**Hand-over after the visit to a glazing-supplies wholesaler**

They want a pencil-type glass cutter that carries its own cutting oil. It goes to glaziers and to hobby users who now dip a dry cutter in a jar and wipe up afterwards. Expected volume is 20,000 a year.

What they need:

- **Glass:** flat sheet, 2 to 6 mm thick, scored with 20 to 60 N by hand, the tool leaning up to 35 degrees from upright.
- **Ruler work:** the score must fall no more than 3 mm from the ruler's edge.
- **Curves:** the cutting end should swing 15 to 30 degrees in all, but not spin round.
- **Oil:** at least 2.5 ml on board. Their bottles have a 5 mm spout, which must go into the filling opening. The oil is a thin mineral type of 3 to 4 mPa s.
- **Cleanliness:** oil may come out only while the tool is pressed on the glass. Closed up, it must not weep in a pocket, whichever way it lies.
- **Snapping:** the other end is used to tap the sheet from below and run the crack.
- **Wear:** the user changes a worn cutting end with a common hand tool, without emptying the oil.
- **Size:** at most 200 mm long, to fit their tool roll, and no thicker than 14 mm where the fingers hold it. At most 70 g without oil, as some people score all day.
- **Price:** it sells at about 25 euros, so we need a works cost of 6 euros or less.

We have the usual range for a small-tool maker: turning, milling, presswork, die casting, plastics moulding and assembly in house. Subcontractors do forging and heading, grinding, heat treatment, plating, painting, springs, and extruded or drawn stock. Anything in a standard catalogue can be bought.

# The design

## What the hand does to the tool

I size for 60 N at 40 degrees of lean, a little beyond the brief's 35. That gives 60 × cos 40° = 46 N along the tool and 60 × sin 40° = 39 N across it. The light case is 20 N, which must still start the oil.

The 14 mm grip limit sets the other problem: oil, a thread and the guide for the cutting end must share one slim tube.

## Oil only while scoring

The scoring force itself can work the oil. The head sits on a hollow stem that slides 1.5 mm in the front of the tool. A spring pushes it forward and draws an O-ring onto a 90 degree seat. Pressing the wheel on glass pushes head and stem back and lifts the ring. Oil then runs along a flat on the stem, through a port into its bore, and on through a felt wick to the wheel's rim.

| Choice | Taken | Weighed against it | Why that loses |
|---|---|---|---|
| Oil control | Seated valve, wick behind the wheel | Wick alone | I estimate 1.5 microlitres a second through the felt; a vented tool held nose down would drain 3.1 ml in about 35 minutes |
| | | Finger-worked valve | Extra pieces and a seal through the handle wall, against the 6 euro aim |
| Handle | Aluminium, about 17 g | Brass, same shape | About 52 g, so the tool would weigh over 90 g |
| | | Moulded acetal | The tightened front joint presses 53 MPa on its face, more than acetal holds without creeping |
| Swing limit | Square tail in a larger square | Cross pin in a slot | One more piece, and one more hole in a thin stem |
| Front thread | M9 x 1.25 | M8 x 1.25 | Leaves 0.2 mm of brass over the 6 mm undercut inside; M9 leaves 0.73 mm |
| | | M10 | Its undercut would leave about 0.45 mm of handle under the grip grooves; M9 leaves 0.95 mm |

The spring is 0.5 mm wire, 4.3 mm mean diameter, 4 active coils: 79,000 × 0.5⁴ / (8 × 4.3³ × 4) = 1.9 N/mm. It gives 4 N at rest and 7 N at full stroke. There the head's back meets the brass nose, so metal carries all force beyond that.

## A slim stem that must not stick or bend

The stem is 3.47 mm across in a 3.5 mm guide 23 mm long. At full stroke the axle is 29 mm ahead of the guide and 1.8 mm off the axis: 38.6 × 29 + 46 × 1.8 = 1.20 Nm. Over a section modulus of 3.8 mm³ that is 316 MPa at the guide's mouth. At the oil port the moment has fallen to about 0.85 Nm, but the flat and the hole leave only 2.6 mm³, so it sees about 330 MPa. Hence 42CrMo4, toughened, which yields at about 900 MPa. The port's edge is a notch that about doubles the stress there, so its fatigue life has still to be worked out.

The guide's two reactions add up to about 3.7 times the side force. With greased friction of 0.15, the head reaches its stop at 7 / (0.766 − 0.15 × 3.7 × 0.64) = 17 N at 40 degrees. That is under the 20 N of a light score, but not by much.

The tail is 4 mm square in a 4.6 mm square socket. It turns 10.6 degrees each way before its corners touch.

## Head and wheel

The ruler limit fixes the head's thickness: at 5 mm, the wheel runs 2.5 mm from the ruler. The 3.5 mm stem socket still has 0.75 mm of steel on each side.

The wheel is a catalogue carbide one, 3.2 mm across and ground to 135 degrees, an edge for 2 to 6 mm glass. It stands 0.5 mm beyond the rounded tip. The head's long slope lies parallel to the glass at 39 degrees of lean, so the steel stays clear at 40. The slot is 1.04 mm for a 1 mm wheel. In double shear the 1 mm axle sees 60 / (2 × 0.785) = 38 MPa.

A set screw in the head's edge clamps the stem, so a 1.3 mm hex key changes the head. The spring bears on a keeper ring pressed on the stem, and its pocket is 5.1 mm deep to make room for both. If it bore on the head, the valve would open as soon as the head came off, and the stem could drop into the tank. With the keeper, 4 N hold the valve shut, head or no head.

## Tank, joints and vent

At 6.7 mm bore, 2.5 ml takes 71 mm of length. The tank and bores hold 3.1 ml. The bore must stay under the 7.6 mm core of the front thread, through which it is drilled.

The valve body seats with an 11 mm shoulder on the handle's bare front face. Tightened to 1 Nm on its 7.4 mm end instead, it would resist at most 2.1 Nm before it rocks, while a 60 N score with the tool held only behind the joint puts about 2.3 Nm there. Tightened harder, it would make the edge of an aluminium step yield. At the shoulder the same score puts on about 2.0 Nm. Tightened to 2 Nm, the shoulder clamps with about 900 N on 17 mm² of face with a section modulus of 41 mm³, so it stays closed all round up to 900 × 41 / 17 = 2.2 Nm. That is only about a tenth above the score's load, and the 900 N hang on an assumed friction, so the clamp force must be measured and the torque raised if it falls short. The face then sees 53 MPa from clamping and 48 MPa from bending, and the aluminium bears 170 MPa. The front O-ring lies in a counterbore inside this seat, at 20% squeeze, where tightening can't crush it.

The rear thread is M7 x 1. Its core is 5.9 mm and takes the 5 mm spout; M6 x 1, with 4.9 mm, would not. At 20% squeeze the cap's ring comes free after 0.36 of a turn, so half a turn vents the tank through the thread's play. The cap ends in a solid 12.5 mm brass ball, whose weight does the tapping.

## Materials and processes at 20,000 a year

| Piece | Material | Process | What it asks of the shape |
|---|---|---|---|
| Handle | Aluminium 6063-T6, painted | Ribbed extrusion, turned from both ends | Ring grooves across the ribs make the grip; undercut before the step |
| Valve body | Brass C360 | Ribbed drawn rod, turned, broached | Room below the square for broach and chips |
| Ball cap | Brass C360 | Ribbed drawn rod, turned, polished | Relief behind the thread |
| Head | Steel C45, nickel plated | Milled from flat bar, slit, reamed | Straight slot floor |
| Feed tube | 42CrMo4, blackened | Cold headed, drilled, milled, toughened, ground | Short upset, plain shank |
| Keeper ring | Brass C360 | Turned | Same lead-in at both ends |
| Spring | Spring steel, brass plated | Coiled | Closed ends, never solid |

The cost aim decides two of these. Turning the feed tube from 5.4 mm bar would cut away 59% of the shank's section, so it is headed from wire. Ribbed stock gives a grip with plain turned grooves and no knurling, which would also press on a thin handle wall.

Bought: wheel, 1 x 4 dowel pin as axle, M2.5 x 5 dog-point screw, felt cord, and three nitrile O-rings, which suit mineral oil.

## Order of assembly

1. Draw the oiled wick into the head, fit wheel and axle, and stake the axle hole's mouths.
2. Roll the valve ring onto the feed tube, grease the tube and slide it into the valve body from the rear.
3. Add the spring, press the keeper ring on the stem to a set depth, then push the head home and tighten the screw.
4. Roll the remaining rings over their threads.
5. Screw the nose unit into the handle with 2 Nm, then screw in the cap.

## Check against the brief

| Target | Verdict |
|---|---|
| 200 mm long | Met: 172.8 mm closed, 173.3 mm vented |
| 14 mm grip | Met: 12 mm |
| 70 g dry | Met: 58 to 63 g |
| 60 N score | Axle met: 38 MPa, under a tenth of what hardened steel bears. Stem met against yield, but not yet shown for fatigue; front joint not shown until its clamp force is known; otherwise to be tested |
| Oil from 20 N | To be tested; 17 N calculated with grease |
| 3 mm from ruler | Met: 2.5 mm |
| Swing 15 to 30 degrees | Met: 21 degrees |
| 2.5 ml, 5 mm spout | Met: 3.1 ml, 5.9 mm opening |
| No weeping | To be tested closed; missed if the tool is laid down vented, as oil can then pass the cap |
| Glass 2 to 6 mm, tapping | To be tested |
| Head change without emptying | To be tested nose down; the spring's 4 N hold the valve shut with the head off, but a new head that binds on the stem can push it open for a moment. Common tool missed: many key sets start at 1.5 mm, so an M3 screw, which takes that key, should replace the M2.5 |
| 6 euros | Not costed, and must be before release; headed tube, ribbed stock and catalogue parts serve it |

Misses that need a change:

- **Key.** The head's screw takes a 1.3 mm key, which many sets lack. It needs to be an M3, with a 1.5 mm key.
- **Vent.** Laid down vented, the tool can lose oil past the cap. The cap needs an oil-repellent porous vent, so that it stays tight in use. Its air flow has to be tested, and so has its hold on oil that the warmth of a pocket presses against it.

The model that follows has neither change yet, and that holds up its release. To be tested then: a 60 N score gripped behind the joint, the full tool laid down between scores, and a head change nose down.

Weak spots still open:

- **Friction.** If the grease is washed out and friction passes about 0.18, a 20 N score at 40 degrees no longer opens the valve fully. At the brief's 35 degrees the limit is about 0.22; past it the user must press upright first, which the brief doesn't allow for. As the oil runs through the greased guide, friction has to be measured with the grease washed out; if it passes 0.22, a softer spring or a longer guide is needed.
- **Cap.** It has no metal stop, so a strong hand can over-squeeze its ring. It needs one.
- **Rest stop.** At rest the head is stopped by the valve's rubber ring. A metal stop that still leaves the ring its 12% squeeze has to be worked out.

design.py (build123d, millimetres) builds the pieces and their assembly, and ends with product, the parts list, where each made piece names the folder of its shop programs. Its other words: bodies: what moves as one, the first standing still; joins: how the copies of a body hold; joints: a tree, each at 0 in the pose drawn; holds_by: the pair that keeps a setting, or hand, or load; stops: copies that meet at the end of a range; springs: their two ends; order: each copy with the way it comes from, and how far; show: about six seconds of the product at work; stands: false if it is held, hung or bolted down; set: formed after fitting; comes_out: pulls right out; yearly: how many are made in a year; spec: the ratings, loads, sizes and flows of such a product; turn: leaves its place by turning; tolerances: datums, sizes and fits that matter, by piece.

FILE: design.py
import math

from build123d import *


# The tool lies along X, wheel toward -X. It comes apart at two threads and is drawn with both screwed home

# Threads to ISO 261 (M9 x 1.25 and M7 x 1), each with an O-ring stretched into its relief
NOSE_THREAD, NOSE_PITCH, NOSE_RELIEF_D = 9, 1.25, 6.8
CAP_THREAD, CAP_PITCH, CAP_RELIEF_D = 7, 1, 5.7
NOSE_SHANK_L, CAP_SHANK_L, RELIEF_L, TAP_L = 9, 8.5, 2, 9.5
LEAD_IN = 0.65  # a thread's chamfer, in pitches
NOSE_RING_BORE, NOSE_CORD = 6.5, 1.5
CAP_RING_BORE, CAP_CORD = 5.6, 1.8
SQUEEZE = 0.2
CAP_GAP = CAP_CORD * (1 - SQUEEZE)  # from the cap's shoulder to the handle's end

RUN_OUT = 0.4  # turned cones run out this far above the ribs, on the diameter

# Handle: ribbed tube whose ring grooves leave a grid of small pyramids; origin at its front face
HANDLE_L, TAIL_D, TAIL_EDGE = 108, 10, 0.4
HANDLE_D, HANDLE_RIBS, HANDLE_FLUTE = 12, 30, 0.4
GRIP_PITCH, GRIP_GROOVES, GRIP_ROOT_D, MOUTH_EDGE = 1.5, 44, 11.1, 0.7
GRIP_FLANK, GRIP_FLOOR = 52, 0.1  # the groove's rounded root is drawn as a flat
WAIST = [(67, HANDLE_D + RUN_OUT), (69, 11), (86, 9), (95, 9), (101, TAIL_D)]  # (x, diameter)
HANDLE_BORE = CAP_THREAD - CAP_PITCH
TANK_D, TANK_L = 6.7, 78  # oil tank of 3.1 ml with the bore
CUP_D = NOSE_RELIEF_D + 2 * NOSE_CORD * (1 - SQUEEZE)  # counterbore round the front O-ring, as deep as its relief
CUP_EDGE, CUP_EDGE_L = 0.3, 0.5  # lead-in for the ring
STEP_X, UNDERCUT_D, UNDERCUT_L = NOSE_SHANK_L + 0.3, 9.2, 1.9  # the step stays clear of the valve body's end

# Valve body: ribbed rod with ring grooves; origin at its shoulder, which is screwed tight on the handle's front face
BODY_D, BODY_RIBS, BODY_FLUTE = 11, 30, 0.3
BODY_PITCH, BODY_ROWS, BODY_ROOT_D, GROOVE_R = 1.1, 17, 10.5, 0.5
BODY_L, NECK_D, NECK_L = 25.3, 10.3, 1.2
NOSE_D, CONE_D, CONE_L = 7, BODY_D + RUN_OUT, 3.6
GRID_X = -BODY_ROWS * BODY_PITCH
BAND_GROOVE_X = GRID_X - NECK_L - BODY_PITCH
POCKET_D, POCKET_L, GUIDE_D = 5.2, 5.1, 3.5  # spring pocket, and reamed guide for the feed tube
WELL_D = 4.8  # ends in the valve's 90 degree seat
SQUARE_AF, SQUARE_R, SQUARE_L = 4.6, 0.8, 3.5  # broached in the well's mouth; ends the swivel
CHIP_ROOM_D, CHIP_ROOM_L = 6, 1.5  # undercut below the square: the broach runs out in it and its chips fall free

# Ball cap: ribbed rod whose ribs remain as the band round the ball; origin at its shoulder
CAP_ROD_D, CAP_RIBS, CAP_FLUTE = 12.7, 60, 0.28
COLLAR_D, COLLAR_L, COLLAR_EDGE = 9, 1.7, 0.2
BALL_D, BELLY_R, KNURL_X, KNURL_L, CAP_L = 12.5, 8, 5.6, 1.2, 11

# Head: origin in the middle of its back
HEAD_W, HEAD_T, FAR_EDGE_L, NEAR_EDGE_L = 14, 5, 20.8, 18.2
APEX_X, APEX_Y, TIP_R, CORNER_R, HEAD_EDGE = -25.4, 1.8, 1.1, 0.6, 0.2
SLOT_W, SLOT_X = 1.04, -19
SOCKET_L = 8  # reamed like the guide; the feed tube butts on its floor
OIL_HOLE_D, OIL_HOLE_L, OIL_HOLE_Y = 2.3, 22.6, 0.5  # leads to the wheel's rim
SCREW_X = -3.5  # tapped hole in the far edge
STAKE_D, STAKE_L = 0.8, 0.4  # the axle slips into a reamed hole, whose mouths are then staked over its ends
STROKE = 1.5  # lifts the valve, until the head's back meets the nose

# Bought: carbide wheel, ISO 8734 1x4 axle, ISO 4028 M2.5x5 dog-point set screw
WHEEL_D, WHEEL_T, WHEEL_ANGLE, WHEEL_BORE = 3.2, 1, 135, 1.05
AXLE_D, AXLE_L = 1, 4
SCREW_D, SCREW_PITCH, SCREW_L, DOG_D, DOG_L, KEY_AF, KEY_L = 2.5, 0.45, 5, 1.5, 1.25, 1.3, 2

# Feed tube: the valve's stem, which slides with the head; origin at its front end
TUBE_D, TUBE_L = GUIDE_D - 0.03, SOCKET_L + STROKE + BODY_L + NOSE_SHANK_L
TUBE_CHAMFER, TUBE_LEAD = 0.3, 0.5
TUBE_BORE, BORE_L, PORT_D, PORT_X = 1.8, 20.6, 1.2, 19.8
FLAT_Y, FLAT_X = 1.5, PORT_X - PORT_D  # the flat leads the oil from the seat to the port
RECESS_Y, RECESS_L = 1.4, 3.5  # the screw is tightened on its floor and clamps the head
RECESS_X = SOCKET_L + SCREW_X - RECESS_L / 2
POPPET_AF, POPPET_D, POPPET_L, BACKING_L = 4, 5.4, 4, 1  # square tail, and round backing for the ring
VALVE_RING_BORE, VALVE_CORD, VALVE_SQUEEZE = 2.5, 1, 0.12
GLAND_D, GLAND_L, GLAND_X = 2.6, 1.1, TUBE_L - POPPET_L - BACKING_L
SWIVEL = math.degrees(math.acos(POPPET_AF / POPPET_D) - math.acos(SQUARE_AF / POPPET_D))

# At rest the spring draws the valve's ring onto the seat, and the tail is flush with the valve body's end
RING_HALF = VALVE_CORD * (1 - VALVE_SQUEEZE) / 2
RING_X = NOSE_SHANK_L - POPPET_L - BACKING_L - RING_HALF
SEAT_X = RING_X - RING_HALF * math.sqrt(2)

# Keeper ring: pressed on the feed tube, it takes the spring's push, so that the valve stays shut while the head is off
KEEPER_D, KEEPER_BORE, KEEPER_L, KEEPER_LEAD = 4.8, TUBE_D - 0.03, 1, 0.15
KEEPER_GAP = 0.1  # to the head's back; a hollow punch that lands on the tube's front end sets it

# Spring: 4 N at rest, 7 N at the stop
SPRING_D, SPRING_WIRE, SPRING_COILS, SPRING_FREE = 4.8, 0.5, 4, 7.5
SPRING_L = POCKET_L + STROKE - KEEPER_GAP - KEEPER_L

# Head wick: squeezed in the oil hole, so that it meters the oil; the feed tube's end holds it against the wheel
HEAD_WICK_D, HEAD_WICK_L = 2.5, 15

# The axle stands at the centre of the tip's radius
FAR_SLOPE = Vector(-FAR_EDGE_L - APEX_X, HEAD_W / 2 - APEX_Y).normalized()
NEAR_SLOPE = Vector(-NEAR_EDGE_L - APEX_X, -HEAD_W / 2 - APEX_Y).normalized()
AXLE = Vector(APEX_X, APEX_Y) + (FAR_SLOPE + NEAR_SLOPE) * TIP_R / FAR_SLOPE.cross(NEAR_SLOPE).length

# Places in the tool
AXIS_Z = BALL_D / 2
BODY_X, CAP_X = 0, HANDLE_L + CAP_GAP
HEAD_X = BODY_X - BODY_L - STROKE
TUBE_X = HEAD_X - SOCKET_L
KEEPER_X = HEAD_X + KEEPER_GAP
SPRING_X = KEEPER_X + KEEPER_L
NOSE_RING_X = BODY_X + RELIEF_L / 2
WHEEL_AT = [HEAD_X + AXLE.X, AXLE.Y, AXIS_Z]
NOSE_TURNS, CAP_TURNS = 19, 19


def drill_point(d, angle=118):
    """Length of a cone over a diameter."""
    return d / 2 / math.tan(math.radians(angle / 2))


def ribbed(d, count, depth):
    """Section of a bar with lengthwise 90 degree flutes."""
    flute = [(d / 2, -2 * depth / d), (d / 2 - depth, 0), (d / 2, 2 * depth / d)]
    polar = [(r, math.tau * i / count + a) for i in range(count) for r, a in flute]
    return [(r * math.cos(a), r * math.sin(a)) for r, a in polar]


def shank(way, length, thread_d, pitch, relief_d):
    """Half outline (x, r) of a relief and a male thread, from the shoulder outward."""
    lead = LEAD_IN * pitch
    outline = [(0, relief_d), (RELIEF_L, relief_d), (RELIEF_L, thread_d),
               (length - lead, thread_d), (length, thread_d - 2 * lead)]
    return [(way * x, d / 2) for x, d in outline]


def make_handle():
    front, rear, over = NOSE_THREAD / 2, CAP_THREAD / 2, WAIST[0][1] / 2
    floor, depth = GRIP_FLOOR / 2, over - GRIP_ROOT_D / 2
    flank = depth / math.tan(math.radians(GRIP_FLANK))
    with BuildPart() as handle:
        with BuildSketch(Plane.YZ):
            Polygon(*ribbed(HANDLE_D, HANDLE_RIBS, HANDLE_FLUTE), align=None)
        extrude(amount=HANDLE_L)
        with BuildSketch():
            Polygon((0, CUP_D / 2 + CUP_EDGE), (0, over - MOUTH_EDGE), (MOUTH_EDGE, over), *[(x, d / 2) for x, d in WAIST],
                    (HANDLE_L - TAIL_EDGE, TAIL_D / 2), (HANDLE_L, TAIL_D / 2 - TAIL_EDGE),
                    (HANDLE_L, rear), (HANDLE_L - TAP_L, rear), (HANDLE_L - TAP_L, HANDLE_BORE / 2),
                    (TANK_L + drill_point(TANK_D - HANDLE_BORE), HANDLE_BORE / 2), (TANK_L, TANK_D / 2),
                    (STEP_X, TANK_D / 2), (STEP_X, UNDERCUT_D / 2), (STEP_X - UNDERCUT_L, UNDERCUT_D / 2),
                    (STEP_X - UNDERCUT_L, front), (RELIEF_L, front), (RELIEF_L, CUP_D / 2),
                    (CUP_EDGE_L, CUP_D / 2), align=None)
            with Locations([(GRIP_PITCH * (i + 1), GRIP_ROOT_D / 2) for i in range(GRIP_GROOVES)]):
                Polygon((-floor, 0), (floor, 0), (floor + flank, depth), (-floor - flank, depth), align=None, mode=Mode.SUBTRACT)
        revolve(axis=Axis.X, mode=Mode.INTERSECT)
    return handle.part


def make_valve_body():
    well_x, pocket_x = SEAT_X + (WELL_D - GUIDE_D) / 2, POCKET_L - BODY_L
    grooves = [BAND_GROOVE_X, *(GRID_X + BODY_PITCH * i for i in range(1, BODY_ROWS))]
    with BuildPart() as body:
        with BuildSketch(Plane.YZ.offset(-BODY_L)):
            Polygon(*ribbed(BODY_D, BODY_RIBS, BODY_FLUTE), align=None)
        extrude(amount=BODY_L + NOSE_SHANK_L)
        with BuildSketch():
            Polygon((-BODY_L, POCKET_D / 2), (-BODY_L, NOSE_D / 2), (CONE_L - BODY_L, CONE_D / 2), (0, CONE_D / 2),
                    *shank(1, NOSE_SHANK_L, NOSE_THREAD, NOSE_PITCH, NOSE_RELIEF_D), (NOSE_SHANK_L, WELL_D / 2),
                    (well_x, WELL_D / 2), (SEAT_X, GUIDE_D / 2), (pocket_x, GUIDE_D / 2), (pocket_x, POCKET_D / 2), align=None)
            with Locations((GRID_X, NECK_D / 2)):
                Rectangle(NECK_L, NECK_L, align=(Align.MAX, Align.MIN), mode=Mode.SUBTRACT)
            with Locations([(x, BODY_ROOT_D / 2 + GROOVE_R) for x in grooves]):
                Circle(GROOVE_R, mode=Mode.SUBTRACT)
            with Locations((NOSE_SHANK_L - SQUARE_L, 0)):
                Rectangle(CHIP_ROOM_L, CHIP_ROOM_D / 2, align=(Align.MAX, Align.MIN), mode=Mode.SUBTRACT)
        revolve(axis=Axis.X, mode=Mode.INTERSECT)
        with BuildSketch(Plane.YZ.offset(NOSE_SHANK_L)):
            RectangleRounded(SQUARE_AF, SQUARE_AF, SQUARE_R)
        extrude(amount=-SQUARE_L, mode=Mode.SUBTRACT)
    return body.part


def make_ball_cap():
    neck, band_start, band_end = (COLLAR_L, COLLAR_D / 2), (KNURL_X, BALL_D / 2), (KNURL_X + KNURL_L, BALL_D / 2)
    with BuildPart() as cap:
        with BuildSketch(Plane.YZ.offset(-CAP_SHANK_L)):
            Polygon(*ribbed(CAP_ROD_D, CAP_RIBS, CAP_FLUTE), align=None)
        extrude(amount=CAP_SHANK_L + CAP_L + 1)
        with BuildSketch():
            with BuildLine():
                Polyline((CAP_L, 0), (-CAP_SHANK_L, 0), *shank(-1, CAP_SHANK_L, CAP_THREAD, CAP_PITCH, CAP_RELIEF_D)[::-1],
                         (0, COLLAR_D / 2 - COLLAR_EDGE), (COLLAR_EDGE, COLLAR_D / 2), neck)
                RadiusArc(neck, band_start, BELLY_R)
                Line(band_start, band_end)
                TangentArc((CAP_L, 0), band_end, tangent=(0, 1))
            make_face()
        revolve(axis=Axis.X, mode=Mode.INTERSECT)
    return cap.part


def head_outline():
    """Corners of the head: (x, y, radius)."""
    return [(0, HEAD_W / 2, CORNER_R), (-FAR_EDGE_L, HEAD_W / 2, CORNER_R), (APEX_X, APEX_Y, TIP_R),
            (-NEAR_EDGE_L, -HEAD_W / 2, CORNER_R), (0, -HEAD_W / 2, CORNER_R)]


def make_head(mouth_d=STAKE_D):
    with BuildPart() as head:
        with BuildSketch() as outline:
            Polygon(*[(x, y) for x, y, _ in head_outline()], align=None)
            for x, y, radius in head_outline():
                fillet(outline.vertices().sort_by_distance((x, y, 0))[0], radius)
        extrude(amount=HEAD_T / 2, both=True)
        fillet([e for face in head.faces().filter_by(Axis.Z) for e in face.edges()], HEAD_EDGE)
        with Locations((SLOT_X, 0)):
            Box(HEAD_W, 2 * HEAD_W, SLOT_W, align=(Align.MAX, Align.CENTER, Align.CENTER), mode=Mode.SUBTRACT)
        with Locations(AXLE):
            Hole(mouth_d / 2)
            Cylinder(AXLE_D / 2, HEAD_T - 2 * STAKE_L, mode=Mode.SUBTRACT)
        with BuildSketch(Plane.YZ):
            Circle(GUIDE_D / 2)
        extrude(amount=-SOCKET_L, mode=Mode.SUBTRACT)
        with BuildSketch(Plane.XZ.offset(-OIL_HOLE_Y)):
            Polygon((0, 0), (0, OIL_HOLE_D / 2), (-OIL_HOLE_L, OIL_HOLE_D / 2),
                    (-OIL_HOLE_L - drill_point(OIL_HOLE_D), 0), align=None)
        revolve(axis=Axis((0, OIL_HOLE_Y, 0), (1, 0, 0)), mode=Mode.SUBTRACT)
        with Locations(Plane((SCREW_X, HEAD_W / 2, 0), z_dir=(0, 1, 0))):
            Hole(SCREW_D / 2, HEAD_W / 2)
    return head.part


def make_feed_tube():
    r, groove_x, square_x = TUBE_D / 2, GLAND_X - GLAND_L, TUBE_L - POPPET_L
    with BuildPart() as tube:
        with BuildSketch():
            Polygon((0, TUBE_BORE / 2), (0, r - TUBE_CHAMFER), (TUBE_LEAD, r), (groove_x, r), (groove_x, GLAND_D / 2),
                    (GLAND_X, GLAND_D / 2), (GLAND_X, POPPET_AF / 2), (square_x, POPPET_AF / 2), (square_x, 0),
                    (BORE_L + drill_point(TUBE_BORE), 0), (BORE_L, TUBE_BORE / 2), align=None)
        revolve(axis=Axis.X)
        with BuildSketch(Plane.YZ.offset(square_x)):
            Rectangle(POPPET_AF, POPPET_AF)
            Circle(POPPET_D / 2, mode=Mode.INTERSECT)
        extrude(amount=POPPET_L)
        for x, y, length in ((RECESS_X, RECESS_Y, RECESS_L), (FLAT_X, FLAT_Y, groove_x - FLAT_X)):
            with Locations((x, y)):
                Box(length, TUBE_D, TUBE_D, align=(Align.MIN, Align.MIN, Align.CENTER), mode=Mode.SUBTRACT)
        with Locations(Plane((PORT_X, FLAT_Y, 0), z_dir=(0, 1, 0))):
            Hole(PORT_D / 2, FLAT_Y)
    return tube.part


def make_keeper_ring():
    r, bore = KEEPER_D / 2, KEEPER_BORE / 2
    with BuildPart() as keeper:
        with BuildSketch():
            Polygon((0, bore + KEEPER_LEAD), (0, r), (KEEPER_L, r), (KEEPER_L, bore + KEEPER_LEAD),
                    (KEEPER_L - KEEPER_LEAD, bore), (KEEPER_LEAD, bore), align=None)
        revolve(axis=Axis.X)
    return keeper.part


def make_spring():
    with BuildPart() as spring:
        with BuildSketch():
            Circle(SPRING_D / 2)
            Circle(SPRING_D / 2 - SPRING_WIRE, mode=Mode.SUBTRACT)
        extrude(amount=SPRING_L)
    return spring.part


def make_head_wick():
    with BuildPart() as wick:
        with BuildSketch(Plane.YZ):
            Circle(HEAD_WICK_D / 2)
        extrude(amount=-HEAD_WICK_L)
    return wick.part


def make_wheel():
    cheek = WHEEL_D / 2 - WHEEL_T / 2 / math.tan(math.radians(WHEEL_ANGLE / 2))
    with BuildPart() as wheel:
        with BuildSketch(Plane.XZ):
            Polygon((WHEEL_BORE / 2, -WHEEL_T / 2), (cheek, -WHEEL_T / 2), (WHEEL_D / 2, 0),
                    (cheek, WHEEL_T / 2), (WHEEL_BORE / 2, WHEEL_T / 2), align=None)
        revolve(axis=Axis.Z)
    return wheel.part


def make_axle():
    with BuildPart() as axle:
        Cylinder(AXLE_D / 2, AXLE_L)
        chamfer(axle.edges().filter_by(GeomType.CIRCLE), 0.1)
    return axle.part


def make_retaining_screw():
    with BuildPart() as screw:
        with BuildSketch(Plane.XY.offset(DOG_L)):
            Circle(SCREW_D / 2)
        extrude(amount=SCREW_L - DOG_L)
        chamfer(screw.edges().filter_by(GeomType.CIRCLE), 0.6 * SCREW_PITCH)
        Cylinder(DOG_D / 2, DOG_L, align=(Align.CENTER, Align.CENTER, Align.MIN))
        with BuildSketch(Plane.XY.offset(SCREW_L)):
            RegularPolygon(KEY_AF / 2, 6, major_radius=False)
        extrude(amount=-KEY_L, mode=Mode.SUBTRACT)
    return screw.part


def make_o_ring(bore, cord):
    with BuildPart() as ring:
        Torus((bore + cord) / 2, cord / 2)
    return ring.part


if __name__ == "__main__":
    along, across = (0, 90, 0), (-90, 0, 0)
    assembly = Compound(children=[
        Location((0, 0, AXIS_Z)) * make_handle(),  # Handle-1
        Location((BODY_X, 0, AXIS_Z)) * make_valve_body(),  # Valve body-1
        Location((NOSE_RING_X, 0, AXIS_Z), along) * make_o_ring(NOSE_RING_BORE, NOSE_CORD),  # Front O-ring-1
        Location((CAP_X, 0, AXIS_Z)) * make_ball_cap(),  # Ball cap-1
        Location((CAP_X - CAP_GAP / 2, 0, AXIS_Z), along) * make_o_ring(CAP_RING_BORE, CAP_CORD),  # Cap O-ring-1
        Location((TUBE_X, 0, AXIS_Z)) * make_feed_tube(),  # Feed tube-1
        Location((BODY_X + RING_X, 0, AXIS_Z), along) * make_o_ring(VALVE_RING_BORE, VALVE_CORD),  # Valve O-ring-1
        Location((SPRING_X, 0, AXIS_Z), along) * make_spring(),  # Spring-1
        Location((KEEPER_X, 0, AXIS_Z)) * make_keeper_ring(),  # Keeper ring-1
        Location((HEAD_X, 0, AXIS_Z)) * make_head(),  # Head-1
        Location((TUBE_X, OIL_HOLE_Y, AXIS_Z)) * make_head_wick(),  # Head wick-1
        Location(WHEEL_AT) * make_wheel(),  # Wheel-1
        Location(WHEEL_AT) * make_axle(),  # Axle-1
        Location((HEAD_X + SCREW_X, RECESS_Y, AXIS_Z), across) * make_retaining_screw(),  # Retaining screw-1
    ])


def thread(male, d, pitch, start, end):
    return {"male": male, "d": d, "pitch": pitch, "from": [start, 0, 0], "to": [end, 0, 0]}


FRONT, REAR = [-1, 0, 0], [1, 0, 0]
SCORING_N, LEAN = 60, math.radians(40)  # the long slope faces the glass
product = {
    "name": "Oil-fed glass cutter",
    "yearly": 20000,

    "pieces": {
        "Handle": {"folder": "handle", "material": "aluminium 6063-T6", "finish": "#1f62ad paint",
                   "threads": [thread(False, NOSE_THREAD, NOSE_PITCH, RELIEF_L, STEP_X - UNDERCUT_L),
                               thread(False, CAP_THREAD, CAP_PITCH, HANDLE_L, HANDLE_L - TAP_L)]},
        "Valve body": {"folder": "valve_body", "material": "brass C360", "finish": "brass",
                       "threads": [thread(True, NOSE_THREAD, NOSE_PITCH, RELIEF_L, NOSE_SHANK_L)]},
        "Ball cap": {"folder": "ball_cap", "material": "brass C360", "finish": "brass",
                     "threads": [thread(True, CAP_THREAD, CAP_PITCH, -RELIEF_L, -CAP_SHANK_L)]},
        "Head": {"folder": "head", "material": "steel C45", "finish": "nickel", "set": True},
        "Feed tube": {"folder": "feed_tube", "material": "alloy steel 42CrMo4", "finish": "blackened steel"},
        "Keeper ring": {"folder": "keeper_ring", "material": "brass C360", "finish": "brass"},
        "Spring": {"folder": "spring", "material": "spring steel", "finish": "brass"},
        # The wick and the O-rings are drawn at their free size, not as squeezed
        "Head wick": {"bought": "hard wool felt cord 2.5", "material": "felt", "finish": "white felt"},
        "Wheel": {"bought": "carbide glass-cutting wheel 3.2 x 1 h6, 135 degrees, 93 HRA",
                  "material": "tungsten carbide", "finish": "blackened steel", "grams": 0.1},  # bare dark carbide
        "Axle": {"bought": "hardened ground dowel pin ISO 8734 1 x 4", "material": "bearing steel 100Cr6", "finish": "steel"},
        "Retaining screw": {"bought": "dog-point set screw ISO 4028 M2.5 x 5",
                            "material": "bolt steel 23MnB4", "finish": "zinc steel",
                            "threads": [{"male": True, "d": SCREW_D, "pitch": SCREW_PITCH, "from": [0, 0, SCREW_L], "to": [0, 0, DOG_L]}]},
        "Front O-ring": {"bought": "ORING 6.5x1.5", "material": "rubber NBR", "finish": "black rubber"},
        "Cap O-ring": {"bought": "ORING 5.6x1.8", "material": "rubber NBR", "finish": "black rubber"},
        "Valve O-ring": {"bought": "ORING 2.5x1", "material": "rubber NBR", "finish": "black rubber"},
    },
    "bodies": {
        "handle": ["Handle-1"],
        "nose": ["Valve body-1", "Front O-ring-1", "Spring-1"],
        "cap": ["Ball cap-1", "Cap O-ring-1"],
        "head": ["Head-1", "Head wick-1", "Axle-1", "Retaining screw-1", "Feed tube-1", "Keeper ring-1", "Valve O-ring-1"],
        "wheel": ["Wheel-1"],
    },
    "joins": [["Axle-1", "Head-1", "stake"], ["Keeper ring-1", "Feed tube-1", "press"]],

    "joints": [
        {"name": "nose", "type": "screw", "on": "handle", "moves": "nose", "at": [0, 0, AXIS_Z], "axis": FRONT,
         "pitch": NOSE_PITCH, "range": [0, 360 * NOSE_TURNS], "comes_out": True, "holds_by": ["Front O-ring-1", "Handle-1"]},
        # The ring holds the cap while it is shut; backed off, the cap lets air in through its thread's play
        {"name": "cap", "type": "screw", "on": "handle", "moves": "cap", "at": [HANDLE_L, 0, AXIS_Z], "axis": REAR,
         "pitch": CAP_PITCH, "range": [0, 360 * CAP_TURNS], "comes_out": True, "holds_by": ["Cap O-ring-1", "Handle-1"]},
        {"name": "head", "type": "turn-slide", "on": "nose", "moves": "head", "at": [HEAD_X, 0, AXIS_Z], "axis": REAR,
         "range": {"slide": [0, STROKE], "turn": [-SWIVEL, SWIVEL]}},
        {"name": "wheel", "type": "hinge", "on": "head", "moves": "wheel", "at": WHEEL_AT, "axis": [0, 0, 1]},
    ],
    "stops": [{"joint": "head.slide", "at": 0, "between": ["Valve O-ring-1", "Valve body-1"]},
              {"joint": "head.slide", "at": STROKE, "between": ["Head-1", "Valve body-1"]},
              {"joint": "head.turn", "at": -SWIVEL, "between": ["Feed tube-1", "Valve body-1"]},
              {"joint": "head.turn", "at": SWIVEL, "between": ["Feed tube-1", "Valve body-1"]}],
    "springs": [{"copy": "Spring-1", "from": ["head", [SPRING_X, 0, AXIS_Z]], "to": ["nose", [SPRING_X + SPRING_L, 0, AXIS_Z]]}],
    "order": [
        {"put": ["Handle-1"]},
        {"group": "cutting head", "steps": [
            {"put": ["Head-1"]},
            {"put": ["Head wick-1"], "from": REAR, "travel": 25},  # oiled, and drawn in by a thread through the slot
            {"put": ["Wheel-1"], "from": FRONT, "travel": 6},
            {"put": ["Axle-1"], "from": [0, 0, 1], "travel": 7}]},
        {"group": "valve stem", "steps": [
            {"put": ["Feed tube-1"]},
            {"put": ["Valve O-ring-1"], "from": FRONT, "travel": 42}]},
        {"group": "nose unit", "steps": [
            {"put": ["Valve body-1"]},
            {"put": ["@valve stem"], "from": REAR, "travel": 46},  # its round side greased; it stands on its tail while the head goes on
            {"put": ["Spring-1"], "from": FRONT, "travel": 16},
            {"put": ["Keeper ring-1"], "from": FRONT, "travel": 12},
            {"put": ["@cutting head"], "from": FRONT, "travel": 12},
            {"put": ["Retaining screw-1"], "from": [0, 1, 0], "travel": 8},
            {"put": ["Front O-ring-1"], "from": REAR, "travel": 12}]},  # each ring is rolled over its thread on a cone
        {"put": ["@nose unit"], "from": FRONT, "travel": 12},
        {"group": "filler cap", "steps": [
            {"put": ["Ball cap-1"]},
            {"put": ["Cap O-ring-1"], "from": FRONT, "travel": 12}]},
        {"put": ["@filler cap"], "from": REAR, "travel": 12},
    ],
    "show": [{"move": {"cap": 270}, "seconds": 0.7},
             {"move": {"head.slide": STROKE}, "seconds": 0.6},
             {"move": {"wheel": 720, "head.turn": SWIVEL}, "seconds": 0.8},
             {"move": {"wheel": 1440, "head.turn": -SWIVEL}, "seconds": 0.8},
             {"move": {"head.slide": 0, "head.turn": 0}, "seconds": 0.6},
             {"move": {"nose": 360 * NOSE_TURNS, "cap": 360 * CAP_TURNS}, "seconds": 2.5}],
    "stands": False,
    "tolerances": {
        "Head": {"general": "ISO 2768-mK", "datums": [[-21, 4, -SLOT_W / 2], [-6, 0, GUIDE_D / 2], [0, 4, 0]],
                 "features": [{"at": [-6, 0, GUIDE_D / 2], "size": "H7"},
                              {"at": [AXLE.X + AXLE_D / 2, AXLE.Y, 1], "size": "H7", "position": 0.1},
                              {"at": [-21, 4, SLOT_W / 2], "place": 0.015}, {"at": [-SOCKET_L, -1.2, 0], "place": 0.1}]},
        "Feed tube": {"general": "ISO 2768-fH", "datums": [[12, 0, TUBE_D / 2], [0, 0, 1.2]],
                      "features": [{"at": [12, 0, TUBE_D / 2], "size": "h6", "ra": 0.4}]},
        "Valve body": {"general": "ISO 2768-fH", "datums": [[0, 0, 4], [-10, 0, GUIDE_D / 2]],
                       "features": [{"at": [-10, 0, GUIDE_D / 2], "size": "H7"}]},
        "Handle": {"general": "ISO 2768-mK", "datums": [[0, 0, 5.2]],
                   "features": [{"at": [1.2, 0, CUP_D / 2], "size": "H8"}]},
        "Keeper ring": {"general": "ISO 2768-fH", "datums": [[KEEPER_L / 2, 0, KEEPER_BORE / 2]],
                        "features": [{"at": [KEEPER_L / 2, 0, KEEPER_BORE / 2], "size": "H7"}]},
    },
    "spec": {
        "size": [173, HEAD_W, BALL_D],
        "grams": 60,
        "loads": [{"on": "Wheel-1", "newtons": SCORING_N, "way": [math.cos(LEAN), math.sin(LEAN), 0]}],
        # From the tank through the valve to the feed tube's mouth, where the wick takes the oil up
        "flows": [{"of": "oil", "bar": 0.012, "in": [TANK_L / 2, 0, AXIS_Z], "out": [TUBE_X + 2 * STROKE, 0, AXIS_Z],
                   "open": {"head.slide": STROKE}, "shut": {"head.slide": 0}}],
    },
}
